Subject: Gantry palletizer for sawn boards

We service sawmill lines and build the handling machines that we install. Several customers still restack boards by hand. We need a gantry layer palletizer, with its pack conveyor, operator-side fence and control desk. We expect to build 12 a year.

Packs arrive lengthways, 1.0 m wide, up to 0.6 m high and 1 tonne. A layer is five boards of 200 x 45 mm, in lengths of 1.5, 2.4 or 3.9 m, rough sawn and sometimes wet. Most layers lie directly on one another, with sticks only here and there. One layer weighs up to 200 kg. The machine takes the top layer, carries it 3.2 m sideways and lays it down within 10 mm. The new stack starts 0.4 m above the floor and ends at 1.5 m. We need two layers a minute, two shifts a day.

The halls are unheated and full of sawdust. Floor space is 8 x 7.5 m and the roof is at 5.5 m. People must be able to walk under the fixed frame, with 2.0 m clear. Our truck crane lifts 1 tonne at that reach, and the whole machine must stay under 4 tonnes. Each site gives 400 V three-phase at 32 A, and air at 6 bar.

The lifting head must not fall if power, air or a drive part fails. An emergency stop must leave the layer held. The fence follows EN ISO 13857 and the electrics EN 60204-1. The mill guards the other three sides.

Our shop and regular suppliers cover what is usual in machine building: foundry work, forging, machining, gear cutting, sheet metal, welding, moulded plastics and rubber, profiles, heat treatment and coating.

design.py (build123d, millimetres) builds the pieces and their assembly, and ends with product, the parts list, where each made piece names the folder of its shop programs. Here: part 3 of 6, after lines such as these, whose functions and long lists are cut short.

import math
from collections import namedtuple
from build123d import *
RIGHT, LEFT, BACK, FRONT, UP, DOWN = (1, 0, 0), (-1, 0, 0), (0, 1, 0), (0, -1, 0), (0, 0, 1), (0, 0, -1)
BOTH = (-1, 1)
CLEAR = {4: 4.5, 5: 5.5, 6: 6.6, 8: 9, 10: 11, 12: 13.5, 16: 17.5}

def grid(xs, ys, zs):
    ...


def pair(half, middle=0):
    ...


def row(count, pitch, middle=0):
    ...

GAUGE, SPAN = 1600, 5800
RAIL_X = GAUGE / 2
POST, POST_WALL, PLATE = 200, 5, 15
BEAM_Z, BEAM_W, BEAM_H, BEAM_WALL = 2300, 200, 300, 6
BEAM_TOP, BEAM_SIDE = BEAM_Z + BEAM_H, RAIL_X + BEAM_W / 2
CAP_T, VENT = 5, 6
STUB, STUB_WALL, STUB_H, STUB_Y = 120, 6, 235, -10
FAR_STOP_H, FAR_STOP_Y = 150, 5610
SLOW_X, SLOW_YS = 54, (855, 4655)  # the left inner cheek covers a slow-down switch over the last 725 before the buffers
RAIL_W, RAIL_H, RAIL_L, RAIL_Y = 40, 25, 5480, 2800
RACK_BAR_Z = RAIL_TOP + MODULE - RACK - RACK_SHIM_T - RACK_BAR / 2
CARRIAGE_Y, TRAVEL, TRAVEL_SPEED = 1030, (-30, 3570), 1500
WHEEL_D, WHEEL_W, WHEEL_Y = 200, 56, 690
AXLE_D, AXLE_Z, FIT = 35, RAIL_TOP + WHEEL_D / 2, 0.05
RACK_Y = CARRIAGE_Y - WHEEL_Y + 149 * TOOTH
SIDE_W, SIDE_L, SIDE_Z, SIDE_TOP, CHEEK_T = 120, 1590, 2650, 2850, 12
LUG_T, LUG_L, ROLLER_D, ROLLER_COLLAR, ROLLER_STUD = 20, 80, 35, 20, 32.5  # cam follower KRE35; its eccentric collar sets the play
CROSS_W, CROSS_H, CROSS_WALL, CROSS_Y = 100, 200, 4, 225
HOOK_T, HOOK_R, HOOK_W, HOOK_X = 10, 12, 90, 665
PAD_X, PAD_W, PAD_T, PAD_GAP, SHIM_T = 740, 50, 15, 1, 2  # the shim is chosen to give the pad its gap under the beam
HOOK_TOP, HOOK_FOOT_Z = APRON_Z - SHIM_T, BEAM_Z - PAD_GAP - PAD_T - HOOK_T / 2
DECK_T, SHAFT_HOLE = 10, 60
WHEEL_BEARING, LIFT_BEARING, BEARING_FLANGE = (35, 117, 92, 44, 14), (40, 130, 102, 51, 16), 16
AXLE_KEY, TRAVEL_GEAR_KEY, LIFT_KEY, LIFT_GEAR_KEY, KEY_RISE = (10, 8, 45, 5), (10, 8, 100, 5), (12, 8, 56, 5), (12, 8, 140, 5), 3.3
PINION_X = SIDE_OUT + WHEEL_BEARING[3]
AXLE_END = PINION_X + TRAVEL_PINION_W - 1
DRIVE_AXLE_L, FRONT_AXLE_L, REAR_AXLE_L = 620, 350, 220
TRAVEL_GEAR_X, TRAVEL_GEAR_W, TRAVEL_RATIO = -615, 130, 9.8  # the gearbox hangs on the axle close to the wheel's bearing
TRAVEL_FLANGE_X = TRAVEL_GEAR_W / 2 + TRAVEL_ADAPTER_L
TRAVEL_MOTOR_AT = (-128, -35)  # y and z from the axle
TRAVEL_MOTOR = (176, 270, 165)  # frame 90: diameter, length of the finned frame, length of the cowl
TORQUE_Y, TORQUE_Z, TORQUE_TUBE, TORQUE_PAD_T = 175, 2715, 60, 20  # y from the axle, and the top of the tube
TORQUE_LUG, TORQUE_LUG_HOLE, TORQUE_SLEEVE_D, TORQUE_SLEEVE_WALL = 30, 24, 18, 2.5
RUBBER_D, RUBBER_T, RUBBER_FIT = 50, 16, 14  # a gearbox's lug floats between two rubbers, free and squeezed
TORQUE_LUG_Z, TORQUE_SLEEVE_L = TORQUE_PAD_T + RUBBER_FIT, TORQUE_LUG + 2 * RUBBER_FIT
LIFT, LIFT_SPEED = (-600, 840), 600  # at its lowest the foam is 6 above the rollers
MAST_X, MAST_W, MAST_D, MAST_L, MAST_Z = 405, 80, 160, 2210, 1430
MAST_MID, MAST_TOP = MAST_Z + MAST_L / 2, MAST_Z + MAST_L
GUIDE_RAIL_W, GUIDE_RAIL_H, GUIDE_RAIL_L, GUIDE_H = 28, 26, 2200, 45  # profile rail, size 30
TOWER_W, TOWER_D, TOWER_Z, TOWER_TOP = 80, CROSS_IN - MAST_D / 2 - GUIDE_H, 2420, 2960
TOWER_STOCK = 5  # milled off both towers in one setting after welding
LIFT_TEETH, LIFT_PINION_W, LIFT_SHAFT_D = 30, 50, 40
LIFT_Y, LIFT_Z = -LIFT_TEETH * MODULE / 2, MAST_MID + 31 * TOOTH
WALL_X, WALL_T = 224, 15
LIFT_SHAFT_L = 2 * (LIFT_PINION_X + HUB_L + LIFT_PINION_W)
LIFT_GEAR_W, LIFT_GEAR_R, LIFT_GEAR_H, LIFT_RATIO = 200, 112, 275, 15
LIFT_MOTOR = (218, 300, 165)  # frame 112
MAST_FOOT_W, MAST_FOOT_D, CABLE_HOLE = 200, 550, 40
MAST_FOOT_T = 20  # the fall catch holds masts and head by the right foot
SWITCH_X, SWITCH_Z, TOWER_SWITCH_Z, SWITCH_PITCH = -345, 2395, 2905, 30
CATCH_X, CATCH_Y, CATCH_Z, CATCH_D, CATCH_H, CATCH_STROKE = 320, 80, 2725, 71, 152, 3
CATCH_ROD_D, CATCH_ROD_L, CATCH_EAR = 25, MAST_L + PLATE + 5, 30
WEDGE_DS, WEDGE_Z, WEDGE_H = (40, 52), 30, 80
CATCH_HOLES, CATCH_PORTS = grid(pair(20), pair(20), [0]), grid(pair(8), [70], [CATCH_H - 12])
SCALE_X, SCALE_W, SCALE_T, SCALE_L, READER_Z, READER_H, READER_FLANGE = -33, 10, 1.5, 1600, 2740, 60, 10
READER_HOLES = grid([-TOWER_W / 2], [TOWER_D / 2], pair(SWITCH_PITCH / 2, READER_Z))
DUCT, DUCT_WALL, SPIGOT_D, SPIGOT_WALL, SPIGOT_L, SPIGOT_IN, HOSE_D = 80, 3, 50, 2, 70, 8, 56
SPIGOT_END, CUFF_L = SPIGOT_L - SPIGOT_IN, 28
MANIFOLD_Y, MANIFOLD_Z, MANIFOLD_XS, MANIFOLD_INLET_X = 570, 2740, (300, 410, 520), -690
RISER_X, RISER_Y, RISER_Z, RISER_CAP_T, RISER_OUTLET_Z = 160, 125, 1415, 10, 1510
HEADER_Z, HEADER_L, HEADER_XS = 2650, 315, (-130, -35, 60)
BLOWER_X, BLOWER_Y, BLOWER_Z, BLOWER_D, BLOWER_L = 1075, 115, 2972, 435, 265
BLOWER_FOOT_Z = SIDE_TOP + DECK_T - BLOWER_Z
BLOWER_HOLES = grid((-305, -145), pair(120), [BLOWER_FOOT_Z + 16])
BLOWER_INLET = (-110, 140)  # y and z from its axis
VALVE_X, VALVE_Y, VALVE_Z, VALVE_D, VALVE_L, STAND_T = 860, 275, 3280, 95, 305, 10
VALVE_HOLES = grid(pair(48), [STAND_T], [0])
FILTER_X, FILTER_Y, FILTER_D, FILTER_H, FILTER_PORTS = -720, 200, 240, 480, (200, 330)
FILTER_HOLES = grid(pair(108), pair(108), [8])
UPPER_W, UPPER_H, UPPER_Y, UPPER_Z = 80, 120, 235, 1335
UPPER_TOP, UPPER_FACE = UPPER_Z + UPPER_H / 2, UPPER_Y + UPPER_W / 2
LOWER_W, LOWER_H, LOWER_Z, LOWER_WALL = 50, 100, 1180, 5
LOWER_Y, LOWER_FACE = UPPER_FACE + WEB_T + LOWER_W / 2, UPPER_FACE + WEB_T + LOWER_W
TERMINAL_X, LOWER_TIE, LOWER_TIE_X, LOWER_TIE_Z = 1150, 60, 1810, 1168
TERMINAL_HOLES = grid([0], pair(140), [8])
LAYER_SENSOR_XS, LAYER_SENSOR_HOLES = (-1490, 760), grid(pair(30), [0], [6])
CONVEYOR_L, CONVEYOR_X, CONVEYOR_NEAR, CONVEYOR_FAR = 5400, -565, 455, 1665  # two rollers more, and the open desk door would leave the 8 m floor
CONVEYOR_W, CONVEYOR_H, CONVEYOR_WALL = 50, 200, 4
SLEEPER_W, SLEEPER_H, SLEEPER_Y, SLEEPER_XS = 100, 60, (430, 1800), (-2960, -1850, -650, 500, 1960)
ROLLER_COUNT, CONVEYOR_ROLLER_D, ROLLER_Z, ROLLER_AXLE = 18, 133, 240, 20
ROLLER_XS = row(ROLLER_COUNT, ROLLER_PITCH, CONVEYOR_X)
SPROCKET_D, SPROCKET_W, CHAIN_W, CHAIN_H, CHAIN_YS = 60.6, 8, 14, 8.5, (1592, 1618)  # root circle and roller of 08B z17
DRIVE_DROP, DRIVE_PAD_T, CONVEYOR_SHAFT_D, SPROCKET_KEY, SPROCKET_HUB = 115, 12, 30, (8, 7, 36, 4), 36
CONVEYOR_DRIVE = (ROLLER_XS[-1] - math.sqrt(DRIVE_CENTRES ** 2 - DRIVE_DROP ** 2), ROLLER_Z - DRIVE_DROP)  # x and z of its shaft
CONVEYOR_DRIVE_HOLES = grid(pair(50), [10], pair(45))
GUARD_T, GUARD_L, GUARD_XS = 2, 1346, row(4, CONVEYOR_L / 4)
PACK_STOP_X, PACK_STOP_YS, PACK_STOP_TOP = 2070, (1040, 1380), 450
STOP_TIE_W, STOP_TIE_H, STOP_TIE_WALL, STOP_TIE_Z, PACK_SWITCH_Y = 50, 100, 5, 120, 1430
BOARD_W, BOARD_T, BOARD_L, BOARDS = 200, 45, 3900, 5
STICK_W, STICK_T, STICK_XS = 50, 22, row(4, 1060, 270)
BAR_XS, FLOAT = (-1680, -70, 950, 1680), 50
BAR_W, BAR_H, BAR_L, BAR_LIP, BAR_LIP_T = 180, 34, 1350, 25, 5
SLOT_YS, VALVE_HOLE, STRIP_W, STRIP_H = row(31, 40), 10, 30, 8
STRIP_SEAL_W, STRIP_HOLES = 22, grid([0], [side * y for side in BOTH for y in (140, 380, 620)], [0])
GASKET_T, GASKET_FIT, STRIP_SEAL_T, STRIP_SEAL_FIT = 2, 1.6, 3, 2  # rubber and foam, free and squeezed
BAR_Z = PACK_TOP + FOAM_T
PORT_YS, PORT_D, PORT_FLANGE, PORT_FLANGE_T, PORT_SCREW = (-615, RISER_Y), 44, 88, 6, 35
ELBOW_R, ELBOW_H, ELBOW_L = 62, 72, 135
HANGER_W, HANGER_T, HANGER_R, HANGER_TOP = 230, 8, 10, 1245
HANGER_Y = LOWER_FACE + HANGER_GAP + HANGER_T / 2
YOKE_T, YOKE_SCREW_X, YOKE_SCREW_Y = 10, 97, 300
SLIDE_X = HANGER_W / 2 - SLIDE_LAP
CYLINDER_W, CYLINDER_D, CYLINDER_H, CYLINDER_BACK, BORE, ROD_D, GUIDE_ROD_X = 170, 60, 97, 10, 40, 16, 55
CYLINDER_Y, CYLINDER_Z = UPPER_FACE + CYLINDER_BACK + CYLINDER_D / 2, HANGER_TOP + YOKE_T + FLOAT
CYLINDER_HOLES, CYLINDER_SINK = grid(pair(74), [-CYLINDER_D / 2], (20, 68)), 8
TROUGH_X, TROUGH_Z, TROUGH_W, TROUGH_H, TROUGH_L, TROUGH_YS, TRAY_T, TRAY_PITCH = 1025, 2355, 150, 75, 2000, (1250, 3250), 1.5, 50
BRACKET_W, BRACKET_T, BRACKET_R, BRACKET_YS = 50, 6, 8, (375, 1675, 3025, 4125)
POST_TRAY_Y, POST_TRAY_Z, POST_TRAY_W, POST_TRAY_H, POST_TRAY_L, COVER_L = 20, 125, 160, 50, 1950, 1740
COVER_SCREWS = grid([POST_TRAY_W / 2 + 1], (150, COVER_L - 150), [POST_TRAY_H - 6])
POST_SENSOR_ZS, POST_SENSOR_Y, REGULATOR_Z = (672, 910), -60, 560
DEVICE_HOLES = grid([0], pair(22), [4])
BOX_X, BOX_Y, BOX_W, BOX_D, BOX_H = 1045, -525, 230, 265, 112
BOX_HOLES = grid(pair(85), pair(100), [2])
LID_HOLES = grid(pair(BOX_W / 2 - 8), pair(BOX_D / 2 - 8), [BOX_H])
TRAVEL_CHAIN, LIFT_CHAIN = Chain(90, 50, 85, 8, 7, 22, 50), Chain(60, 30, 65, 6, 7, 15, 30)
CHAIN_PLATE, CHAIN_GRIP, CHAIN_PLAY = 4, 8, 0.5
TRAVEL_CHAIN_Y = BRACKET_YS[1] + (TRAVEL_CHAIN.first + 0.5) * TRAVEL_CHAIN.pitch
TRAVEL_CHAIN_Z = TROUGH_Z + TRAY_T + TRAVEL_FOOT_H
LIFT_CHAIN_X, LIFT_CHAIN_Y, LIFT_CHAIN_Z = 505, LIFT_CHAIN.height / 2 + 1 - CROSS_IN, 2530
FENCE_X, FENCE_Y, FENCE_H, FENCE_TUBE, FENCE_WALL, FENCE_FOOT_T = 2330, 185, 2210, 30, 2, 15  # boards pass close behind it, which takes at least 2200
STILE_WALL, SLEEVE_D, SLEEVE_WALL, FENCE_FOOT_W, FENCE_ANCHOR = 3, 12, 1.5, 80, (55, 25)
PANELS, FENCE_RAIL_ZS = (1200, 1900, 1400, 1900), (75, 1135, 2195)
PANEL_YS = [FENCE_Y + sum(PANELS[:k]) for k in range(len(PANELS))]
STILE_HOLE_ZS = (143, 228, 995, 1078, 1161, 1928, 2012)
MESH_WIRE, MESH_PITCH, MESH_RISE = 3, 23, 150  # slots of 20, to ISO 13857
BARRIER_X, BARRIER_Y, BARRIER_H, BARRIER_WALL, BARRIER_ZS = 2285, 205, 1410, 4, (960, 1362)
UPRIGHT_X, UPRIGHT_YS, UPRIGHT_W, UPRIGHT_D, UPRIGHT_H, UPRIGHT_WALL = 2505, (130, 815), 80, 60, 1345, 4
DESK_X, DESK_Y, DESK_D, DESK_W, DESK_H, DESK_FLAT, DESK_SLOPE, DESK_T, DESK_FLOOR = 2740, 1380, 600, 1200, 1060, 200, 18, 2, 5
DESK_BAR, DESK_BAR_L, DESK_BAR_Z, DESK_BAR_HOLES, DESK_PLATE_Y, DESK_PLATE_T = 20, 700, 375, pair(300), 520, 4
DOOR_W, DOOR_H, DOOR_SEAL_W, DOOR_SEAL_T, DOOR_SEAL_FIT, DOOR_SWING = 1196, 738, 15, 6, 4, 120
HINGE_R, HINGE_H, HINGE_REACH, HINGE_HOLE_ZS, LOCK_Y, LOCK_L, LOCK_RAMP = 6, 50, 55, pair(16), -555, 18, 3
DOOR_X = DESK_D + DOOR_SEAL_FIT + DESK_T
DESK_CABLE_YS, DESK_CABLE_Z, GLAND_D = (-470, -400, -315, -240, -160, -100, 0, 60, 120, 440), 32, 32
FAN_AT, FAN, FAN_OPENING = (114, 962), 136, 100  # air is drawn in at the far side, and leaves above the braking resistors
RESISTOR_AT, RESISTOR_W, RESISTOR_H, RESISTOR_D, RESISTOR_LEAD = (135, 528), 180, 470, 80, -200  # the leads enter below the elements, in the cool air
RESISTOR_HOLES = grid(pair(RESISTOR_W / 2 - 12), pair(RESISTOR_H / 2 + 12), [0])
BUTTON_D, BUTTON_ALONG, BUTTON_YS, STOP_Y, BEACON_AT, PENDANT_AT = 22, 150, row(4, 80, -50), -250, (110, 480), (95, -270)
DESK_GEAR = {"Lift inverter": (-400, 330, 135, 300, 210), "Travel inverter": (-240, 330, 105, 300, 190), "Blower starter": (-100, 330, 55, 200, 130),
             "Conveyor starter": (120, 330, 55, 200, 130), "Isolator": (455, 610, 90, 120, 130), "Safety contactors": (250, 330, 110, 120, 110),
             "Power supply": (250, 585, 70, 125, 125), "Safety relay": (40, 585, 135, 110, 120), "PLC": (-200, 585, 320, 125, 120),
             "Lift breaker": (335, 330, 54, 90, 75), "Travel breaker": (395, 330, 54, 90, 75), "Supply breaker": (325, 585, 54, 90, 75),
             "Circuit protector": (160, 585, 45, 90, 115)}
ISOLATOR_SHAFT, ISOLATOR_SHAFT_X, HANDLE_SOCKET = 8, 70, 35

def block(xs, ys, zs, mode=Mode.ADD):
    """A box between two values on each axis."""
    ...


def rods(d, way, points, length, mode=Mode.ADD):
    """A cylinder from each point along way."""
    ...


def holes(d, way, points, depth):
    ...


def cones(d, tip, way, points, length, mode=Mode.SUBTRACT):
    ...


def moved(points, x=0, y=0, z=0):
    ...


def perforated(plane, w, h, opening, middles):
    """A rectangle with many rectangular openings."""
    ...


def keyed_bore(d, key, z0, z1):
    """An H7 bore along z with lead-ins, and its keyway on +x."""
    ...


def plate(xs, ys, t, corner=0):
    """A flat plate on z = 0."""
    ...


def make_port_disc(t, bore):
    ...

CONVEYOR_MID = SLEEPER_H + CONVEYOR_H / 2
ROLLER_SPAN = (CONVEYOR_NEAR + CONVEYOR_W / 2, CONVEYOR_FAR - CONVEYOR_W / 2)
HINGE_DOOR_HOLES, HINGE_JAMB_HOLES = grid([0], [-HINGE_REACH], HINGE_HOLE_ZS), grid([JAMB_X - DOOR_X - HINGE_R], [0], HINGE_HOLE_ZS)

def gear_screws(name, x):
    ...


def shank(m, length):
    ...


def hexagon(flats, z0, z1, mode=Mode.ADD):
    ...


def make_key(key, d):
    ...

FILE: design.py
def make_rotor(motor, reach):
    """Shaft, cage, input pinion, brake disc and fan."""
    d, length, _ = motor
    with BuildPart() as rotor:
        rods(30, UP, [(0, 0, 0)], length + 100)
        rods(24, DOWN, [(0, 0, 0)], reach)
        rods(d / 2, UP, [(0, 0, 40.1)], length - 70.2)
        rods(d - 70, UP, [(0, 0, length + 0.3)], 10)
        rods(d - 40, UP, [(0, 0, length + 68)], 3)
        with BuildSketch(Plane.XY.offset(length + 71)):
            with PolarLocations(d / 4 - 5, 7):
                Rectangle(d / 2 - 34, 3)
        extrude(amount=22)
    return rotor.part


def make_brake(motor):
    d, length, _ = motor
    with BuildPart() as brake:
        rods(d - 36, UP, [(0, 0, length)], 62)
        holes(d - 66, UP, [(0, 0, length)], 10.6)
        holes(34, UP, [(0, 0, length)], 62)
    return brake.part


ENCODER_PLUG = 115


def make_encoder(motor):
    _, length, cowl = motor
    with BuildPart() as encoder:
        rods(58, UP, [(0, 0, length + 96)], cowl - 108)
        holes(30.2, UP, [(0, 0, length + 96)], 5)
    return encoder.part


def make_cowl(motor):
    d, length, cowl = motor
    with BuildPart() as cover:
        rods(d + 2, UP, [(0, 0, length - 10)], cowl)
        fillet(cover.edges().group_by(Axis.Z)[-1], 22)
        with BuildPart(mode=Mode.SUBTRACT) as room:
            rods(d - 3.8, UP, [(0, 0, length - 10)], cowl - 2)
            fillet(room.edges().group_by(Axis.Z)[-1], 20)
        with BuildSketch(Plane.XY.offset(length + cowl - 13)):
            with PolarLocations((d / 2 + 10) / 2, 16):
                SlotOverall(d / 2 - 62, 7)
        extrude(amount=4, mode=Mode.SUBTRACT)
        holes(10, RIGHT, [(0, 0, length + ENCODER_PLUG)], d)
    return cover.part


def make_gear_output(bore, key, width, wheel_d, wheel_z):
    """Hollow shaft and gear wheel, about z."""
    with BuildPart() as output:
        Cylinder(bore / 2 + 10, width + 6)
        rods(wheel_d, UP, [(0, 0, wheel_z)], 30)
        keyed_bore(bore, key, -width / 2 - 3, width / 2 + 3)
    return output.part


TRAVEL_WHEEL_D = 2 * math.hypot(*TRAVEL_MOTOR_AT) - 25


def make_travel_gear_case():
    """Parallel-shaft case about x, with its motor adapter in front and its torque lug behind."""
    w, lug = TRAVEL_GEAR_W / 2, TORQUE_Z + TORQUE_LUG_Z - AXLE_Z
    with BuildPart() as case:
        rods(TRAVEL_WHEEL_D + 18, RIGHT, [(-w + 15, 0, 0)], 70)
        rods(120, RIGHT, [(-w, 0, 0)], 2 * w)
        rods(TRAVEL_MOTOR[0] - 30, RIGHT, [(-w + 15, *TRAVEL_MOTOR_AT)], TRAVEL_FLANGE_X + w - 15)
        rods(TRAVEL_MOTOR[0], RIGHT, [(TRAVEL_FLANGE_X - 14, *TRAVEL_MOTOR_AT)], 14)
        block(pair(RUBBER_D / 2), (100, TORQUE_Y + RUBBER_D / 2), (lug, lug + TORQUE_LUG))
        holes(TRAVEL_WHEEL_D + 4, RIGHT, [(-30.1, 0, 0)], 30.2)
        holes(AXLE_D + 20.1, RIGHT, [(-w, 0, 0)], 2 * w)
        holes(34, RIGHT, [(-34, *TRAVEL_MOTOR_AT)], TRAVEL_FLANGE_X + 34)
        holes(TORQUE_LUG_HOLE, UP, [(0, TORQUE_Y, lug)], TORQUE_LUG)
    return case.part


def make_lift_gear_case():
    """Helical-bevel case about x, with the motor's flange on top and its torque lug in front."""
    w, lug = LIFT_GEAR_W / 2, SIDE_TOP + TORQUE_LUG_Z - LIFT_Z
    with BuildPart() as case:
        block(pair(w - 15), pair(LIFT_GEAR_R), (-LIFT_GEAR_R, 150))
        fillet(case.edges().filter_by(Axis.X), 35)
        rods(130, RIGHT, [(-w, 0, 0)], 2 * w)
        cones(150, LIFT_MOTOR[0] - 30, UP, [(0, 0, 150)], LIFT_GEAR_H - 164, Mode.ADD)
        rods(LIFT_MOTOR[0], UP, [(0, 0, LIFT_GEAR_H - 14)], 14)
        block(pair(RUBBER_D / 2), (-CROSS_Y - LIFT_Y - RUBBER_D / 2, -100), (lug, lug + TORQUE_LUG))
        holes(204, RIGHT, [(12.9, 0, 0)], 30.2)
        holes(LIFT_SHAFT_D + 20.1, RIGHT, [(-w, 0, 0)], 2 * w)
        holes(34, UP, [(0, 0, 60)], LIFT_GEAR_H)
        holes(TORQUE_LUG_HOLE, UP, [(0, -CROSS_Y - LIFT_Y, lug)], TORQUE_LUG)
    return case.part


def make_catch_housing():
    """With its valve and its switch on +y."""
    with BuildPart() as housing:
        rods(CATCH_D, UP, [(0, 0, 0)], CATCH_H)
        chamfer(housing.edges().group_by(Axis.Z)[-1], 2)
        block(pair(16), (30, CATCH_PORTS[0][1]), (CATCH_H - 70, CATCH_H - 3))
        holes(CATCH_ROD_D + 2, UP, [(0, 0, 0)], CATCH_H)
        cones(CATCH_ROD_D + 8, CATCH_ROD_D + 2, DOWN, [(0, 0, CATCH_H)], 5)
        cones(*[d + 0.1 for d in WEDGE_DS], UP, [(0, 0, WEDGE_Z - CATCH_STROKE)], WEDGE_H)
        holes(WEDGE_DS[1] + 0.1, UP, [(0, 0, WEDGE_Z + WEDGE_H - CATCH_STROKE)], 20 + CATCH_STROKE)
        holes(6, UP, CATCH_HOLES, 18)
    return housing.part


def make_catch_wedge():
    with BuildPart() as wedge:
        cones(*WEDGE_DS, UP, [(0, 0, WEDGE_Z)], WEDGE_H, Mode.ADD)
        rods(WEDGE_DS[1], UP, [(0, 0, WEDGE_Z + WEDGE_H)], 20)
        holes(CATCH_ROD_D + 0.2, UP, [(0, 0, 0)], CATCH_H)
        cones(CATCH_ROD_D + 3, CATCH_ROD_D + 0.2, DOWN, [(0, 0, WEDGE_Z + WEDGE_H + 20)], 4)
    return wedge.part


def make_height_scale():
    with BuildPart() as tape:
        block(pair(SCALE_W / 2, SCALE_X), (-GUIDE_H, SCALE_T - GUIDE_H), pair(SCALE_L / 2, READER_Z - sum(LIFT) / 2))
    return tape.part


def make_height_reader():
    """Screwed to the tower's side; its face is 1 off the scale."""
    side, face, zs = -TOWER_W / 2, SCALE_T + 1 - GUIDE_H, pair(READER_H / 2, READER_Z)
    with BuildPart() as reader:
        block((side - READER_FLANGE, side), (face, TOWER_D - 15), zs)
        block((side, SCALE_X + 8), (face, -TOWER_STOCK), zs)
        holes(CLEAR[5], LEFT, READER_HOLES, READER_FLANGE)
    return reader.part


def make_float_cylinder():
    """Guided cylinder, screwed through its body to a pad on +y; the rods come out below."""
    d = CYLINDER_D / 2
    with BuildPart() as cylinder:
        block(pair(CYLINDER_W / 2), pair(d), (0, CYLINDER_H))
        chamfer(cylinder.edges().filter_by(Axis.Z).group_by(Axis.Y)[0], 4)
        block(pair(34), (-d, -8), (0, CYLINDER_H - 6), Mode.SUBTRACT)
        rods(BORE + 8, UP, [(0, 0, 0)], CYLINDER_H)
        holes(BORE + 0.1, UP, [(0, 0, 12)], FLOAT + 22)
        holes(ROD_D + 0.1, UP, [(0, 0, 0)], 12)
        holes(ROD_D + 0.1, UP, grid(pair(GUIDE_ROD_X), [0], [0]), CYLINDER_H)
        holes(CLEAR[8], BACK, CYLINDER_HOLES, CYLINDER_D)
        holes(14, BACK, CYLINDER_HOLES, CYLINDER_SINK)
    return cylinder.part


def make_float_yoke():
    with BuildPart() as yoke:
        block(pair(YOKE_SCREW_X + 11), pair(27), (-FLOAT - YOKE_T, -FLOAT))
        rods(ROD_D, UP, grid(pair(GUIDE_ROD_X), [0], [-FLOAT]), CYLINDER_H - 1)
        rods(ROD_D, UP, [(0, 0, -FLOAT)], FLOAT + 12)
        rods(BORE, UP, [(0, 0, 12)], 22)
        holes(CLEAR[8], DOWN, grid(pair(YOKE_SCREW_X), [CYLINDER_Y - YOKE_SCREW_Y], [-FLOAT]), YOKE_T)
    return yoke.part


def make_roller():
    """Shell, bearing ends and double sprocket, about y."""
    near, far = ROLLER_SPAN[0] + 8, CHAIN_YS[0] - 39
    with BuildPart() as roller:
        rods(CONVEYOR_ROLLER_D, BACK, [(0, near, 0)], far - near)
        chamfer(roller.edges().filter_by(GeomType.CIRCLE), 4)
        holes(CONVEYOR_ROLLER_D - 8, BACK, [(0, near + 20, 0)], far - near - 40)
        rods(44, BACK, [(0, far, 0)], ROLLER_SPAN[1] - 8 - far)
        rods(SPROCKET_D, BACK, grid([0], [y - SPROCKET_W / 2 for y in CHAIN_YS], [0]), SPROCKET_W)
        holes(25.1, BACK, [(0, near, 0)], ROLLER_SPAN[1] - near)
    return roller.part


def make_roller_axle():
    near, far = ROLLER_SPAN
    with BuildPart() as axle:
        rods(ROLLER_AXLE, BACK, [(0, near - 14, 0)], 20)
        rods(25, FRONT, [(0, far, 0)], far - near - 3)
        rods(32, BACK, [(0, near + 3, 0)], 4.9)
        rods(32, FRONT, [(0, far, 0)], 7.9)
        holes(12, FRONT, [(0, far, 0)], 20)
    return axle.part


def make_chain_loop(centres):
    with BuildPart() as chain:
        with BuildSketch(Plane.XZ):
            with Locations((centres / 2, 0)):
                SlotCenterToCenter(centres, SPROCKET_D + 2 * CHAIN_H)
                SlotCenterToCenter(centres, SPROCKET_D, mode=Mode.SUBTRACT)
        extrude(amount=CHAIN_W / 2, both=True)
    return chain.part


def make_conveyor_gearmotor():
    with BuildPart() as drive:
        block(pair(62), (0, 10), pair(57))
        block(pair(38), (10, 130), (-55, 95))
        rods(130, UP, [(0, 105, 95)], 250)
        fillet(drive.edges().group_by(Axis.Z)[-1], 15)
        block(pair(40), (160, 210), (150, 240))
        holes(CONVEYOR_SHAFT_D + 0.1, BACK, [(0, 0, 0)], 110)
        holes(60.1, BACK, [(0, 49.9, 0)], 30.2)
        holes(CLEAR[8], FRONT, CONVEYOR_DRIVE_HOLES, 10)
    return drive.part


CONVEYOR_FLANGE_Y, SPROCKET_KEY_Y, SPROCKET_SCREW_Y = CONVEYOR_FAR + CONVEYOR_W / 2 + DRIVE_PAD_T, -15, -22


def make_conveyor_drive_shaft():
    with BuildPart() as output:
        rods(CONVEYOR_SHAFT_D, FRONT, [(0, 109, 0)], 109 + CONVEYOR_FLANGE_Y - CHAIN_YS[1] + SPROCKET_HUB)
        rods(60, BACK, [(0, 50, 0)], 30)
        with Locations(Plane((0, CHAIN_YS[1] + SPROCKET_KEY_Y - CONVEYOR_FLANGE_Y, 0), DOWN, BACK)):
            add(make_key(SPROCKET_KEY, CONVEYOR_SHAFT_D), mode=Mode.SUBTRACT)
    return output.part


def make_drive_sprocket():
    with BuildPart() as sprocket:
        rods(SPROCKET_D, BACK, [(0, -SPROCKET_W / 2, 0)], SPROCKET_W)
        rods(52, FRONT, [(0, 0, 0)], SPROCKET_HUB)
        holes(CONVEYOR_SHAFT_D, FRONT, [(0, SPROCKET_W / 2, 0)], SPROCKET_HUB + SPROCKET_W)
        block(pair(SPROCKET_KEY[0] / 2), pair(SPROCKET_HUB), (-CONVEYOR_SHAFT_D / 2 - KEY_RISE, 0), Mode.SUBTRACT)
        holes(6, UP, [(0, SPROCKET_SCREW_Y, 0)], 26)
    return sprocket.part


# Bought: vacuum

def make_blower():
    """Two-stage side-channel blower about x: the casing outboard, the motor and silencer inboard."""
    r = BLOWER_D / 2
    with BuildPart() as blower:
        rods(BLOWER_D, RIGHT, [(0, 0, 0)], BLOWER_L)
        fillet(blower.edges().filter_by(GeomType.CIRCLE), 8)
        holes(BLOWER_D - 70, LEFT, [(BLOWER_L, 0, 0)], 10)
        with BuildSketch(Plane.YZ.offset(BLOWER_L - 10)):
            Circle(100)
            with PolarLocations(140, 36):
                Rectangle(90, 5)
        extrude(amount=13)
        rods(16, RIGHT, [(BLOWER_L + 3, y, z) for y, z in ((0, 0), (45, 0), (-45, 0), (0, 45), (0, -45))], 6)
        rods(18, RIGHT, [(BLOWER_L, (r - 20) * math.cos(k * math.pi / 3), (r - 20) * math.sin(k * math.pi / 3)) for k in range(6)], 8)
        rods(80, RIGHT, [(BLOWER_L - 10, 135, 65)], 20)
        holes(50, LEFT, [(BLOWER_L + 10, 135, 65)], 8)
        holes(BLOWER_D - 30, RIGHT, [(15, 0, 0)], BLOWER_L - 45)
        with BuildSketch(Plane.YZ):
            Circle(82)
            with PolarLocations(86, 24):
                Rectangle(16, 4)
        extrude(amount=-290)
        rods(190, LEFT, [(-290, 0, 0)], 100)
        block((-260, -150), pair(52), (70, 140))
        block((-330, -40), pair(140), (BLOWER_FOOT_Z, BLOWER_FOOT_Z + 16))
        block((-280, -60), pair(50), (BLOWER_FOOT_Z + 16, -70))
        rods(SPIGOT_D, LEFT, [(0, *BLOWER_INLET)], 60)
        holes(SPIGOT_D - 6, LEFT, [(15, *BLOWER_INLET)], 75)
        rods(90, LEFT, [(0, 150, 70)], 120)
        holes(40, LEFT, [(15, 150, 70)], 135)
        holes(CLEAR[8], DOWN, BLOWER_HOLES, 16)
    return blower.part


VALVE_PLUGS, VALVE_PLUG_L = grid([-80], pair(16, -135), [0]), 8  # the coil's M12 plug and the pilot's push-in fitting
VALVE_LEG = (70, BLOWER_Y + BLOWER_INLET[0] - VALVE_Y, BLOWER_Z + BLOWER_INLET[1] - VALVE_Z)


def make_vacuum_valve():
    """Release and relief valve about y: open to the air in front, to the filter behind, to the blower below."""
    x, y, z = VALVE_LEG
    with BuildPart() as valve:
        block(pair(62), (-14, 0), pair(50))
        rods(VALVE_D - 15, FRONT, [(0, 0, 0)], VALVE_L - 20)
        rods(VALVE_D, FRONT, [(0, -90, 0)], 90)
        rods(VALVE_D, FRONT, [(0, -215, 0)], 70)
        block((-80, 0), (-165, -105), pair(22))
        rods(12, LEFT, VALVE_PLUGS, VALVE_PLUG_L)
        rods(VALVE_D - 25, FRONT, [(0, 20 - VALVE_L, 0)], 20)
        rods(SPIGOT_D, BACK, [(0, 0, 0)], 75)
        rods(62, DOWN, [(0, y + 20, 0)], -z)
        with Locations((0, y + 10, z)):
            Sphere(42)
        rods(SPIGOT_D, RIGHT, [(0, y, z)], x)
        holes(SPIGOT_D - 6, FRONT, [(0, 75, 0)], VALVE_L + 75)
        holes(SPIGOT_D - 6, RIGHT, [(0, y, z)], x)
        holes(40, DOWN, [(0, y + 18, 0)], -z)
        holes(8, FRONT, moved(VALVE_HOLES, y=-STAND_T), 14)
    return valve.part


def make_vacuum_filter():
    with BuildPart() as vessel:
        rods(FILTER_D, UP, [(0, 0, 8)], FILTER_H - 8)
        fillet(vessel.edges().group_by(Axis.Z)[-1], FILTER_D / 2 - 15)
        plate(pair(125), pair(125), 8, 10)
        holes(FILTER_D - 6, UP, [(0, 0, 8)], FILTER_H - FILTER_D / 2)
        rods(SPIGOT_D, BACK, grid([0], [FILTER_D / 2 - 5], FILTER_PORTS), 60)
        holes(SPIGOT_D - 6, BACK, grid([0], [0], FILTER_PORTS), FILTER_D)
        holes(CLEAR[8], DOWN, FILTER_HOLES, 8)
    return vessel.part


def make_elbow():
    """Flanged elbow with the band clamp of its hose."""
    with BuildPart() as elbow:
        with BuildLine(Plane.XZ):
            FilletPolyline((0, PORT_FLANGE_T), (0, ELBOW_H), (ELBOW_L, ELBOW_H), radius=ELBOW_R)
        with BuildSketch(Plane.XY.offset(PORT_FLANGE_T)):
            Circle(SPIGOT_D / 2)
            Circle(PORT_D / 2, mode=Mode.SUBTRACT)
        sweep()
        add(make_port_disc(PORT_FLANGE_T, PORT_D))
        with BuildSketch(Plane.YZ.offset(ELBOW_L - 45)):
            with Locations((0, ELBOW_H)):
                Circle(HOSE_D / 2 + 3)
                Circle(SPIGOT_D / 2 - 1, mode=Mode.SUBTRACT)
        extrude(amount=12)
        rods(10, BACK, [(ELBOW_L - 39, -12, ELBOW_H + HOSE_D / 2 + 6)], 24)
    return elbow.part

def make_hose_clamp():
    """The cuff of a hose with its worm-drive clamp; the spigot ends on z = 0."""
    with BuildPart() as clamp:
        rods(HOSE_D, DOWN, [(0, 0, 0)], CUFF_L)
        rods(HOSE_D + 2, DOWN, [(0, 0, 6 - CUFF_L / 2)], 12)
        rods(10, BACK, [(HOSE_D / 2 + 4, -12, -CUFF_L / 2)], 24)
        holes(SPIGOT_D, DOWN, [(0, 0, 0)], CUFF_L)
    return clamp.part


def make_valve_strip():
    """One self-closing ball valve over each slot."""
    with BuildPart() as strip:
        block(pair(STRIP_W / 2), pair(BAR_L / 2), (0, STRIP_H))
        holes(6, UP, grid([0], SLOT_YS, [0]), STRIP_H)
        holes(4, UP, STRIP_HOLES, STRIP_H)
    return strip.part


# Bought: cable ways and electrics

def make_tray(width, height, length, floor_xs):
    """Perforated tray along y, open above."""
    ys = row(round(length / TRAY_PITCH), TRAY_PITCH)
    with BuildPart() as tray:
        extrude(perforated(Plane.XY, width, length, (7, 25), [(x, y) for y in ys for x in floor_xs]), TRAY_T, dir=UP)
        for x in (-width / 2, width / 2 - TRAY_T):
            extrude(perforated(Plane((x, 0, height / 2), BACK, RIGHT), length, height, (25, 7), [(y, z) for y in ys for z in pair(0.19 * height)]), TRAY_T, dir=RIGHT)
    return tray.part


def make_post_tray():
    with BuildPart() as tray:
        add(make_tray(POST_TRAY_W, POST_TRAY_H, POST_TRAY_L, row(3, 50)))
        holes(3.3, LEFT, moved(COVER_SCREWS, y=-POST_TRAY_L / 2), 5)
    return tray.part


def make_cable_bush():
    with BuildPart() as bush:
        rods(CABLE_HOLE + 6, UP, [(0, 0, 0)], 2)
        rods(CABLE_HOLE, DOWN, [(0, 0, 0)], PLATE)
        holes(CABLE_HOLE - 6, DOWN, [(0, 0, 2)], PLATE + 2)
    return bush.part


def make_tray_cover():
    with BuildPart() as cover:
        block(pair(POST_TRAY_W / 2 + 1), (0, COVER_L), (POST_TRAY_H - 12, POST_TRAY_H + 1))
        block(pair(POST_TRAY_W / 2), (0, COVER_L), (0, POST_TRAY_H), Mode.SUBTRACT)
        holes(CLEAR[4], LEFT, COVER_SCREWS, 1)
    return cover.part


def chain_screws(chain, foot):
    return grid(pair(chain.screws / 2), [chain.pitch / 2], [CHAIN_GRIP - foot])


def make_chain_link(chain, foot=0):
    """Cranked link from a hinge on the x axis to the next along +y; it bends toward +z. An end link has a foot, so far below its middle."""
    w, r, middle = chain.width / 2, chain.height / 2, (chain.height / 2 + 3, chain.pitch - chain.height / 2 - 3)
    inner = w - 2 * CHAIN_PLATE - CHAIN_PLAY
    with BuildPart() as link:
        for side in BOTH:
            for x, y in ((w - CHAIN_PLATE, 0), (inner, chain.pitch)):
                rods(chain.height, (side, 0, 0), [(side * x, y, 0)], CHAIN_PLATE)
                block((side * x, side * (x + CHAIN_PLATE)), (y, chain.pitch / 2), pair(r))
            block((side * inner, side * w), middle, pair(r))
            rods(0.4 * chain.height, (side, 0, 0), [(side * inner, chain.pitch, 0)], w - inner)
        holes(0.4 * chain.height + CHAIN_PLAY, RIGHT, [(-w, 0, 0)], chain.width)
        if foot:
            block(pair(w), middle, (-foot, max(CHAIN_GRIP - foot, CHAIN_PLATE - r)))
            holes(CLEAR[6], DOWN, chain_screws(chain, foot), CHAIN_GRIP)
            holes(11, UP, chain_screws(chain, foot), foot - r / 2)
        else:
            for side in BOTH:
                block(pair(w), middle, (side * (r - CHAIN_PLATE), side * r))
    return link.part


BOX_LEFT_HOLES, BOX_RIGHT_HOLES = row(8, 28), row(6, 25, -57.5)


def make_junction_box():
    with BuildPart() as box:
        block(pair(BOX_W / 2), pair(BOX_D / 2), (0, BOX_H))
        block(pair(BOX_W / 2 - 2), pair(BOX_D / 2 - 2), (2, BOX_H), Mode.SUBTRACT)
        for x, y, z in LID_HOLES:
            block(pair(7, x), pair(7, y), (z - 20, z))
        holes(5, DOWN, LID_HOLES, 14)
        holes(CLEAR[6], DOWN, BOX_HOLES, 2)
        for side, ys in zip(BOTH, (BOX_LEFT_HOLES, BOX_RIGHT_HOLES)):
            rods(24, (side, 0, 0), grid([side * BOX_W / 2], ys, [55]), 16)
            holes(18, (side, 0, 0), grid([side * (BOX_W / 2 - 2)], ys, [55]), 18)
        block(pair(17), pair(BOX_D / 2 - 20), (2, 9))
    return box.part


def make_box_lid():
    with BuildPart() as lid:
        plate(pair(BOX_W / 2 + 6), pair(BOX_D / 2 + 6), 6, 4)
        holes(CLEAR[5], UP, moved(LID_HOLES, z=-BOX_H), 6)
    return lid.part


def make_terminal_row():
    """Terminals and a fieldbus station, on the box's TS 35 rail."""
    with BuildPart() as terminals:
        block(pair(28), pair(BOX_D / 2 - 25), (5, 70))
        block(pair(17), pair(BOX_D / 2), (0, 9), Mode.SUBTRACT)
        for y in row(13, 16):
            block(pair(28), pair(0.5, y), (60, 70), Mode.SUBTRACT)
    return terminals.part


def make_valve_terminal():
    with BuildPart() as terminal:
        plate(pair(35), pair(152), 8, 4)
        block(pair(33), (-128, -60), (8, 42))
        for y in row(8, 22, 38):
            block(pair(33), pair(9.5, y), (8, 34))
        holes(CLEAR[4], DOWN, TERMINAL_HOLES, 8)
    return terminal.part


def make_photocell():
    with BuildPart() as cell:
        plate(pair(12), pair(30), 4)
        block(pair(2), pair(12), (4, 60))
        block((2, 24), pair(12), (60 - 1, 110))
        block(pair(2), pair(12), (59, 110))
        holes(CLEAR[5], DOWN, DEVICE_HOLES, 4)
    return cell.part


def make_regulator():
    with BuildPart() as regulator:
        plate(pair(20), pair(30), 4)
        block(pair(22), pair(16), (4, 70))
        rods(30, RIGHT, [(-85, 0, 48)], 135)
        rods(32, UP, [(0, 0, 70)], 18)
        holes(CLEAR[5], DOWN, DEVICE_HOLES, 4)
    return regulator.part


def make_limit_switch():
    """Block sensor on z = 0, looking along +y."""
    with BuildPart() as switch:
        block(pair(20), (-35, 25), (0, 34))
        block(pair(20), (25, 65), (0, 40))
        chamfer(switch.edges().group_by(Axis.Y)[-1], 3)
        holes(CLEAR[5], UP, grid([0], pair(SWITCH_PITCH / 2), [0]), 34)
    return switch.part


def make_layer_sensor():
    """Its lens, on +x, sees the edge of a hanger's top flange until the layer lifts that bar."""
    with BuildPart() as sensor:
        plate(pair(40), pair(14), 6)
        block(pair(22), pair(14), (6, 26))
        rods(7, RIGHT, [(22, 9, HANGER_TOP - HANGER_T / 2 - LOWER_Z - LOWER_H / 2)], 2)
        holes(CLEAR[5], DOWN, LAYER_SENSOR_HOLES, 6)
    return sensor.part


def make_vacuum_switch():
    with BuildPart() as switch:
        hexagon(17, 0, 8)
        rods(28, UP, [(0, 0, 8)], 45)
        shank(5, 6)
    return switch.part


def make_barrier_head():
    with BuildPart() as cell:
        block(pair(42), (-45, 0), pair(44))
        fillet(cell.edges().filter_by(Axis.Y), 6)
        block(pair(18), (-46, -45), (26, 42))
        rods(22, DOWN, [(12, -22, -44)], 28)
        holes(CLEAR[5], FRONT, grid(pair(30), [0], [0]), 45)
        holes(10, FRONT, grid(pair(30), [-10], [0]), 35)
    return cell.part


def make_desk_gear(name):
    y, z, width, height, depth = DESK_GEAR[name]
    with BuildPart() as gear:
        block((0, 4), pair(width / 2, y), pair(height / 2 + 15, z))
        block((4, depth), pair(width / 2, y), pair(height / 2, z))
        for end in BOTH:
            block((depth - 25, depth), pair(width / 2 - 4, y), (z + end * (height / 2 - 22), z + end * height / 2), Mode.SUBTRACT)
        holes(CLEAR[4], RIGHT, gear_screws(name, 0), 4)
    return gear.part


def make_isolator():
    """Worked from the side: its square shaft reaches 30 into the handle."""
    y, z, width, _, _ = DESK_GEAR["Isolator"]
    with BuildPart() as isolator:
        add(make_desk_gear("Isolator"))
        block(pair(ISOLATOR_SHAFT / 2, ISOLATOR_SHAFT_X), (y + width / 2, DESK_W / 2 - 10), pair(ISOLATOR_SHAFT / 2, z))
    return isolator.part


def make_isolator_handle():
    with BuildPart() as handle:
        plate(pair(33), pair(33), 10, 6)
        block(pair(8), pair(30), (10, 34))
        rods(BUTTON_D, DOWN, [(0, 0, 0)], 40)
        block(pair(ISOLATOR_SHAFT / 2 + 0.1), pair(ISOLATOR_SHAFT / 2 + 0.1), (-40, HANDLE_SOCKET - 40), Mode.SUBTRACT)
    return handle.part


def make_door_seal():
    with BuildPart() as seal:
        with BuildSketch(Plane.YZ.offset(-DESK_T)):
            Rectangle(DOOR_W - 4, DOOR_H - 2)
            offset(amount=-DOOR_SEAL_W, mode=Mode.SUBTRACT)
        extrude(amount=-DOOR_SEAL_T)
    return seal.part


def make_door_hinge():
    """The leaf on the desk's side, with the pin and the lugs that stop the open door."""
    with BuildPart() as hinge:
        block((HINGE_JAMB_HOLES[0][0] - 10, 0), (-HINGE_R, 0), pair(HINGE_H / 2))
        Cylinder(HINGE_R, HINGE_H)
        with Locations(Rot(0, 0, DOOR_SWING)):
            block((0, 5), (-14, 0), pair(HINGE_H / 2))
        block((-HINGE_R - 3, HINGE_REACH), pair(HINGE_REACH), pair(HINGE_H / 5 + 0.1), Mode.SUBTRACT)
        Cylinder(HINGE_R / 2, HINGE_H)
        holes(CLEAR[5], FRONT, HINGE_JAMB_HOLES, HINGE_R)
    return hinge.part


def make_hinge_leaf():
    with BuildPart() as leaf:
        block((-HINGE_R, 0), (-HINGE_REACH - 10, -HINGE_R - 1), pair(HINGE_H / 2))
        block((-HINGE_R, 0), (-HINGE_REACH, 0), pair(HINGE_H / 5))
        Cylinder(HINGE_R, 2 * HINGE_H / 5)
        Cylinder(HINGE_R / 2 + FIT, HINGE_H, mode=Mode.SUBTRACT)
        holes(CLEAR[5], LEFT, HINGE_DOOR_HOLES, HINGE_R)
    return leaf.part


def make_door_lock():
    with BuildPart() as lock:
        rods(28, UP, [(0, 0, 0)], 5)
        chamfer(lock.edges().group_by(Axis.Z)[-1], 2)
        rods(BUTTON_D, DOWN, [(0, 0, 0)], LOCK_L)
        holes(14.1, DOWN, [(0, 0, 5)], LOCK_L + 5)
    return lock.part


def make_lock_cam():
    """Square for the key, spindle, and the tongue that goes behind the jamb; its ramps draw the door in on its seal."""
    grip = DOOR_X - DESK_D + DESK_BAR
    with BuildPart() as cam:
        block(pair(4), pair(4), (-4, 4))
        rods(14, DOWN, [(0, 0, -4)], grip - 4)
        rods(18, DOWN, [(0, 0, -LOCK_L)], grip - LOCK_L)
        block((-10, 12), pair(9.5), (-grip - 4, -grip))
        with BuildSketch(Plane.YZ.offset(12)):
            Polygon((-9.5, -grip - 4), (9.5, -grip - 4), (9.5, -grip - LOCK_RAMP), (2.5, -grip), (-2.5, -grip), (-9.5, -grip - LOCK_RAMP), align=None)
        extrude(amount=26)
    return cam.part


def make_filter_fan(depth):
    """Louvred grille on z = 0, with the fan or the filter mat behind it."""
    with BuildPart() as fan:
        plate(pair(FAN / 2), pair(FAN / 2), 16, 5)
        block(pair(FAN_OPENING / 2 - 2), pair(FAN_OPENING / 2 - 2), (-depth, 0))
        holes(88, UP, [(0, 0, -depth)], depth + 8)
        for y in row(9, 12):
            block(pair(50), pair(3, y), (6, 16), Mode.SUBTRACT)
        holes(CLEAR[5], UP, grid(pair(FAN / 2 - 8), [0], [0]), 16)
    return fan.part


def make_braking_resistor():
    with BuildPart() as resistor:
        plate(pair(RESISTOR_W / 2), pair(RESISTOR_H / 2 + 22), 2)
        block(pair(RESISTOR_W / 2), pair(RESISTOR_H / 2), (2, RESISTOR_D))
        block(pair(RESISTOR_W / 2 - 2), pair(RESISTOR_H / 2 - 2), (2, RESISTOR_D - 2), Mode.SUBTRACT)
        for x in row(14, 12):
            block(pair(3, x), pair(RESISTOR_H / 2), (12, RESISTOR_D - 12), Mode.SUBTRACT)  # air enters below and leaves above
        holes(GLAND_D + 14, UP, [(0, RESISTOR_LEAD, 0)], 2)
        block(pair(30), (-RESISTOR_H / 2 - 18, -RESISTOR_H / 2), (RESISTOR_D - 2, RESISTOR_D))
        holes(CLEAR[5], UP, RESISTOR_HOLES, 2)
    return resistor.part


def make_gland():
    with BuildPart() as gland:
        hexagon(36, 0, 6)
        rods(30, UP, [(0, 0, 6)], 10)
        hexagon(34, 12, 24)
        rods(GLAND_D, DOWN, [(0, 0, 0)], 10)
        holes(21, UP, [(0, 0, -10)], 34)
    return gland.part


def make_button(d, height):
    """Panel device for a 22 mm hole."""
    with BuildPart() as button:
        rods(30, UP, [(0, 0, 0)], 6)
        rods(20, UP, [(0, 0, 6)], height - 10)
        rods(d, UP, [(0, 0, height - 8)], 8)
        fillet(button.edges().group_by(Axis.Z)[-1], 3)
        rods(BUTTON_D, DOWN, [(0, 0, 0)], 40)
    return button.part


def make_display():
    """Touch panel for a 22 mm hole."""
    with BuildPart() as display:
        plate(pair(82), pair(65), 16, 6)
        block(pair(58), pair(43), (15, 16), Mode.SUBTRACT)
        rods(BUTTON_D, DOWN, [(0, 0, 0)], 40)
    return display.part


def make_beacon():
    with BuildPart() as beacon:
        rods(60, UP, [(0, 0, 0)], 200)
        fillet(beacon.edges().group_by(Axis.Z)[-1], 8)
        rods(66, UP, grid([0], [0], (40, 110)), 55)
        rods(BUTTON_D, DOWN, [(0, 0, 0)], 20)
    return beacon.part


def make_ring_nut(d):
    with BuildPart() as nut:
        hexagon(d + 6, 0, 7)
        holes(d, UP, [(0, 0, 0)], 7)
    return nut.part


def make_pendant():
    with BuildPart() as pendant:
        plate(pair(45), pair(110), 40, 15)
        plate(pair(52), pair(117), 12, 8)
        rods(20, UP, grid([0], row(4, 45), [40]), 5)
    return pendant.part


def make_mesh(panel):
    """Welded wire mesh that laps the stiles and two rails of a panel."""
    across, high = (panel - FENCE_TUBE) // MESH_PITCH, (FENCE_RAIL_ZS[1] - FENCE_RAIL_ZS[0]) // MESH_RISE
    middles = [(y, z) for y in row(across, MESH_PITCH) for z in row(high, MESH_RISE)]
    with BuildPart() as mesh:
        extrude(perforated(Plane.YZ, across * MESH_PITCH + MESH_WIRE, high * MESH_RISE + MESH_WIRE, (MESH_PITCH - MESH_WIRE, MESH_RISE - MESH_WIRE), middles), MESH_WIRE, dir=LEFT, clean=False)
    return mesh.part


# The work: sawn boards, with eased edges

def make_boards(layers):
    with BuildPart() as boards:
        with BuildSketch(Plane.YZ):
            with Locations(*[(y, BOARD_T * (k + 0.5)) for y in row(BOARDS, BOARD_W) for k in range(layers)]):
                Polygon(*[(sy * a, sz * b) for sy, sz, turn in ((1, 1, 1), (-1, 1, -1), (-1, -1, 1), (1, -1, -1))
                          for a, b in ((BOARD_W / 2, BOARD_T / 2 - 2), (BOARD_W / 2 - 2, BOARD_T / 2))[::turn]], align=None)
        extrude(amount=BOARD_L / 2, both=True)
    return boards.part


def make_stick():
    with BuildPart() as stick:
        block(pair(STICK_W / 2), pair(BOARDS * BOARD_W / 2), (0, STICK_T))
    return stick.part


# Where the copies stand

def at(point, way=UP, x=None):
    """A place whose z axis points along way."""
    return Location(Plane(origin=point, x_dir=x, z_dir=way))


def on(hosts, way, points, x=None):
    """The same places on each of several hosts."""
    return [host * at(point, way, x) for host in hosts for point in points]


def shifted(hosts, x=0, y=0, z=0):
    return [host * Pos(x, y, z) for host in hosts]


def is_bent(chain, hinge, rolled=0):
    """Whether a hinge, counted from 1, lies in the bend once the chain has rolled on by so many links."""
    return 0 < hinge - chain.first - rolled <= chain.bend


def chain_places(chain, bend):
    """Fixed end link, links and moving end link; bend is the place of the first hinge in the bend."""
    places = [bend * Pos(0, -(chain.first + 1) * chain.pitch, 0)]
    for hinge in range(1, chain.first + chain.bend + chain.second + 1):
        places.append(places[-1] * Pos(0, chain.pitch, 0) * Rot(180 / chain.bend * is_bent(chain, hinge), 0, 0))
    return places


ORIGIN, HALF_TURN, CARRIAGE, DESK = Location(), Rot(0, 0, 180), Pos(0, CARRIAGE_Y, 0), Pos(DESK_X, DESK_Y + DESK_W / 2, 0)
POSTS = [Pos(-RAIL_X, 0, 0), Pos(-RAIL_X, SPAN, 0), Pos(RAIL_X, SPAN, 0), Pos(RAIL_X, 0, 0)]
BEAMS = [Pos(x, 0, BEAM_Z + BEAM_H / 2) for x in pair(RAIL_X)]
STOPS = [Pos(x, y, BEAM_TOP) for y in (STUB_Y, FAR_STOP_Y) for x in pair(RAIL_X)]
RAILS = [Pos(x, RAIL_Y, BEAM_TOP) for x in pair(RAIL_X)]
RACK_BARS = [Pos(side * BEAM_SIDE, RACK_Y, RACK_BAR_Z) * Rot(0, 0, 90 - 90 * side) for side in BOTH]
BRACKETS = [Pos(BEAM_SIDE, y, TROUGH_Z) for y in (BRACKET_YS[0], *BRACKET_YS[2:], BRACKET_YS[1])]
POST_TRAY = at((BEAM_SIDE, POST_TRAY_Y, POST_TRAY_Z + POST_TRAY_L / 2), RIGHT, BACK)
POST_DEVICES = on([POSTS[3]], LEFT, grid([-POST / 2], [POST_SENSOR_Y], (*POST_SENSOR_ZS, REGULATOR_Z)), UP)
TRAVEL_SWITCHES = [STOPS[0] * at((STUB / 2, 20, 90), RIGHT, DOWN), STOPS[2] * at((STUB / 2, -20, 90), RIGHT, UP)]
SLOW_SWITCHES = [BEAMS[0] * Pos(SLOW_X, y, BEAM_H / 2) for y in SLOW_YS]
TRAVEL_LINKS = chain_places(TRAVEL_CHAIN, Pos(TROUGH_X, TRAVEL_CHAIN_Y, TRAVEL_CHAIN_Z))

ENDS = [CARRIAGE * Pos(x, end * SIDE_L / 2, SIDE_Z) * Rot(0, 0, 90 - 90 * end) for end in BOTH for x in pair(RAIL_X)]
ROLLER_LUGS = shifted(ENDS[1::2], z=-LUG_T)
HOOKS = [CARRIAGE * Pos(0, y, 0) * turn for y in pair(CROSS_Y) for turn in (HALF_TURN, ORIGIN)]
PADS = shifted(HOOKS, PAD_X, 0, HOOK_FOOT_Z + HOOK_T / 2)
TOWERS = [CARRIAGE * Pos(x, MAST_D / 2 + GUIDE_H, 0) for x in pair(MAST_X)]
WHEELS = [CARRIAGE * at((side * RAIL_X, y, AXLE_Z), (side, 0, 0), UP) for y in pair(WHEEL_Y) for side in BOTH]
WHEEL_BEARINGS = [wheel * at((0, 0, side * SIDE_W / 2), (0, 0, side), RIGHT) for wheel in WHEELS for side in BOTH]
AXLES = [wheel * at((0, 0, end), DOWN, RIGHT) for wheel, end in zip(WHEELS, 2 * [AXLE_END - RAIL_X] + 2 * [REAR_AXLE_L / 2])]
TRAVEL_PINIONS = shifted(WHEELS[:2], z=PINION_X - RAIL_X)
TRAVEL_GEAR = CARRIAGE * Pos(TRAVEL_GEAR_X, -WHEEL_Y, AXLE_Z)
TRAVEL_DRIVE = TRAVEL_GEAR * at((TRAVEL_FLANGE_X, *TRAVEL_MOTOR_AT), RIGHT, UP)
LIFT_GEAR = CARRIAGE * Pos(0, LIFT_Y, LIFT_Z)
TORQUE_BRACKET = CARRIAGE * Pos(0, TORQUE_Y - WHEEL_Y, TORQUE_Z)
TORQUE_PADS = [TORQUE_BRACKET * Pos(TRAVEL_GEAR_X, 0, 0), CARRIAGE * Pos(0, -CROSS_Y, SIDE_TOP)]
TORQUE_WASHERS = shifted(TORQUE_PADS, z=TORQUE_PAD_T + TORQUE_SLEEVE_L)
LIFT_DRIVE = LIFT_GEAR * at((0, 0, LIFT_GEAR_H), UP, LEFT)
LIFT_SHAFT = LIFT_GEAR * at((-LIFT_SHAFT_L / 2, 0, 0), RIGHT, BACK)
LIFT_BEARINGS = [LIFT_GEAR * at((side * (WALL_X + WALL_T), 0, 0), (side, 0, 0), BACK) for side in BOTH]
LIFT_PINIONS = shifted(LIFT_BEARINGS, z=LIFT_BEARING[3])
LIFT_SWITCHES = [CARRIAGE * at((SWITCH_X, -CROSS_Y, SWITCH_Z), LEFT, BACK), TOWERS[0] * at((-TOWER_W / 2, TOWER_D / 2, TOWER_SWITCH_Z), LEFT, FRONT)]
LIFT_BEARING_BOLTS = on(LIFT_BEARINGS, UP, grid(pair(LIFT_BEARING[2] / 2), pair(LIFT_BEARING[2] / 2), [BEARING_FLANGE]))
CATCH = CARRIAGE * Pos(CATCH_X, CATCH_Y, CATCH_Z)
BOX = CARRIAGE * Pos(BOX_X, BOX_Y, SIDE_TOP + DECK_T)
BLOWER, VALVE = CARRIAGE * Pos(BLOWER_X, BLOWER_Y, BLOWER_Z), CARRIAGE * Pos(VALVE_X, VALVE_Y, VALVE_Z)
FILTER, MANIFOLD = CARRIAGE * Pos(FILTER_X, FILTER_Y, SIDE_TOP + DECK_T), CARRIAGE * Pos(0, MANIFOLD_Y, MANIFOLD_Z)
LIFT_LINKS = chain_places(LIFT_CHAIN, CARRIAGE * at((LIFT_CHAIN_X, LIFT_CHAIN_Y, LIFT_CHAIN_Z), BACK, RIGHT))

MASTS = [CARRIAGE * Pos(side * MAST_X, 0, MAST_MID) * Rot(0, 90 - 90 * side, 0) for side in BOTH]
MAST_FEET = [CARRIAGE * turn * Pos(MAST_X, 0, MAST_Z - MAST_FOOT_T) for turn in (HALF_TURN, ORIGIN)]
MAST_PADS = [CARRIAGE * Pos(x, y, UPPER_TOP) for y in pair(UPPER_Y) for x in pair(MAST_X)]
RISER, HEADER = CARRIAGE * Pos(RISER_X, RISER_Y, 0), CARRIAGE * Pos(0, RISER_Y, HEADER_Z)
SPIGOTS = [*on([MANIFOLD], DOWN, grid(MANIFOLD_XS, [0], [-DUCT / 2])), MANIFOLD * at((MANIFOLD_INLET_X, 0, DUCT / 2)), *on([HEADER], DOWN, grid(HEADER_XS, [0], [-DUCT / 2])),
           RISER * at((DUCT / 2, 0, RISER_OUTLET_Z), RIGHT), RISER * at((0, 0, RISER_Z - CAP_T), DOWN)]
UNIT_PORTS = [*on([FILTER], BACK, grid([0], [FILTER_D / 2 + 55], FILTER_PORTS)), VALVE * at((0, 75, 0), BACK), VALVE * at(VALVE_LEG, RIGHT), BLOWER * at((-60, *BLOWER_INLET), LEFT)]
UPPER_BEAMS, LOWER_BEAMS = ([CARRIAGE * Pos(0, y, z) for y in pair(half)] for half, z in ((UPPER_Y, UPPER_Z), (LOWER_Y, LOWER_Z)))
TERMINAL = CARRIAGE * Pos(TERMINAL_X, 0, UPPER_TOP)
LAYER_SENSORS = [LOWER_BEAMS[0] * Pos(x, 0, LOWER_H / 2) * turn for x, turn in zip(LAYER_SENSOR_XS, (HALF_TURN, ORIGIN))]
BARS = [CARRIAGE * Pos(x, 0, BAR_Z) for x in BAR_XS]
BAR_HALVES = [bar * turn for bar in BARS for turn in (ORIGIN, HALF_TURN)]
HANGERS = on(BAR_HALVES, UP, [(0, -HANGER_Y, BAR_H)], BACK)
CYLINDERS = shifted(BAR_HALVES, 0, -CYLINDER_Y, CYLINDER_Z - BAR_Z)
GUIDES = [half * at((edge * SLIDE_X, -LOWER_FACE, LOWER_Z - BAR_Z), FRONT, (edge, 0, 0)) for half in BAR_HALVES for edge in BOTH]
BAR_ENDS = shifted(BAR_HALVES, y=BAR_L / 2)
PORTS = [bar * Pos(0, y, BAR_H) * Rot(0, 0, 180 * k) for k, bar in enumerate(BARS) for y in PORT_YS]
PORT_TOPS = shifted(PORTS, z=GASKET_FIT)
PORT_SCREWS = on(PORT_TOPS, UP, grid([0], pair(PORT_SCREW), [PORT_FLANGE_T]))

CONVEYOR_SIDES = [Pos(CONVEYOR_X, y, CONVEYOR_MID) for y in (CONVEYOR_NEAR, CONVEYOR_FAR)]
SLEEPERS = [Pos(x, 0, SLEEPER_H / 2) for x in SLEEPER_XS]
ROLLERS = [Pos(x, 0, ROLLER_Z) for x in ROLLER_XS]
CONVEYOR_GEAR = Pos(CONVEYOR_DRIVE[0], CONVEYOR_FLANGE_Y, CONVEYOR_DRIVE[1])
DRIVE_SPROCKET = Pos(CONVEYOR_DRIVE[0], CHAIN_YS[1], CONVEYOR_DRIVE[1])
GUARDS = on(CONVEYOR_SIDES[1:], UP, grid(GUARD_XS, [0], [CONVEYOR_H / 2]), BACK)
PAN = at((CONVEYOR_X, CONVEYOR_FAR, SLEEPER_H), UP, BACK)
PACK_SWITCH = at((PACK_STOP_X + PLATE, PACK_SWITCH_Y, STOP_TIE_Z), LEFT, FRONT)
PANEL_MIDDLES = [Pos(FENCE_X, y + panel / 2, 0) for y, panel in zip(PANEL_YS, PANELS)]
STILES = [middle * Pos(0, y, 0) for middle, panel in zip(PANEL_MIDDLES, PANELS) for y in pair((panel - FENCE_TUBE) / 2)]
FENCE_FEET = [stile * Pos(0, 0, FENCE_FOOT_T / 2) * Rot(180 * (k % 2), 0, 0) for k, stile in enumerate([*STILES, Pos(BARRIER_X, BARRIER_Y, 0) * HALF_TURN])]
FENCE_ANCHORS = [Pos((foot * Pos(*FENCE_ANCHOR)).position + (0, 0, FENCE_FOOT_T / 2)) for foot in FENCE_FEET]
MESH_PLACES = grid([-FENCE_TUBE / 2], [0], [(a + b) / 2 for a, b in zip(FENCE_RAIL_ZS, FENCE_RAIL_ZS[1:])])
PANEL_JOINTS = [Pos(FENCE_X, y, z) for y in PANEL_YS[1:] for z in (STILE_HOLE_ZS[1], STILE_HOLE_ZS[-2])]
BARRIER_PLATES = [Pos(BARRIER_X, BARRIER_Y - FENCE_TUBE / 2, z) for z in BARRIER_ZS]
UPRIGHTS = [Pos(UPRIGHT_X, y, 0) for y in UPRIGHT_YS]
MOUNTING_PLATE = DESK * Pos(DESK_T + DESK_BAR, 0, 0)
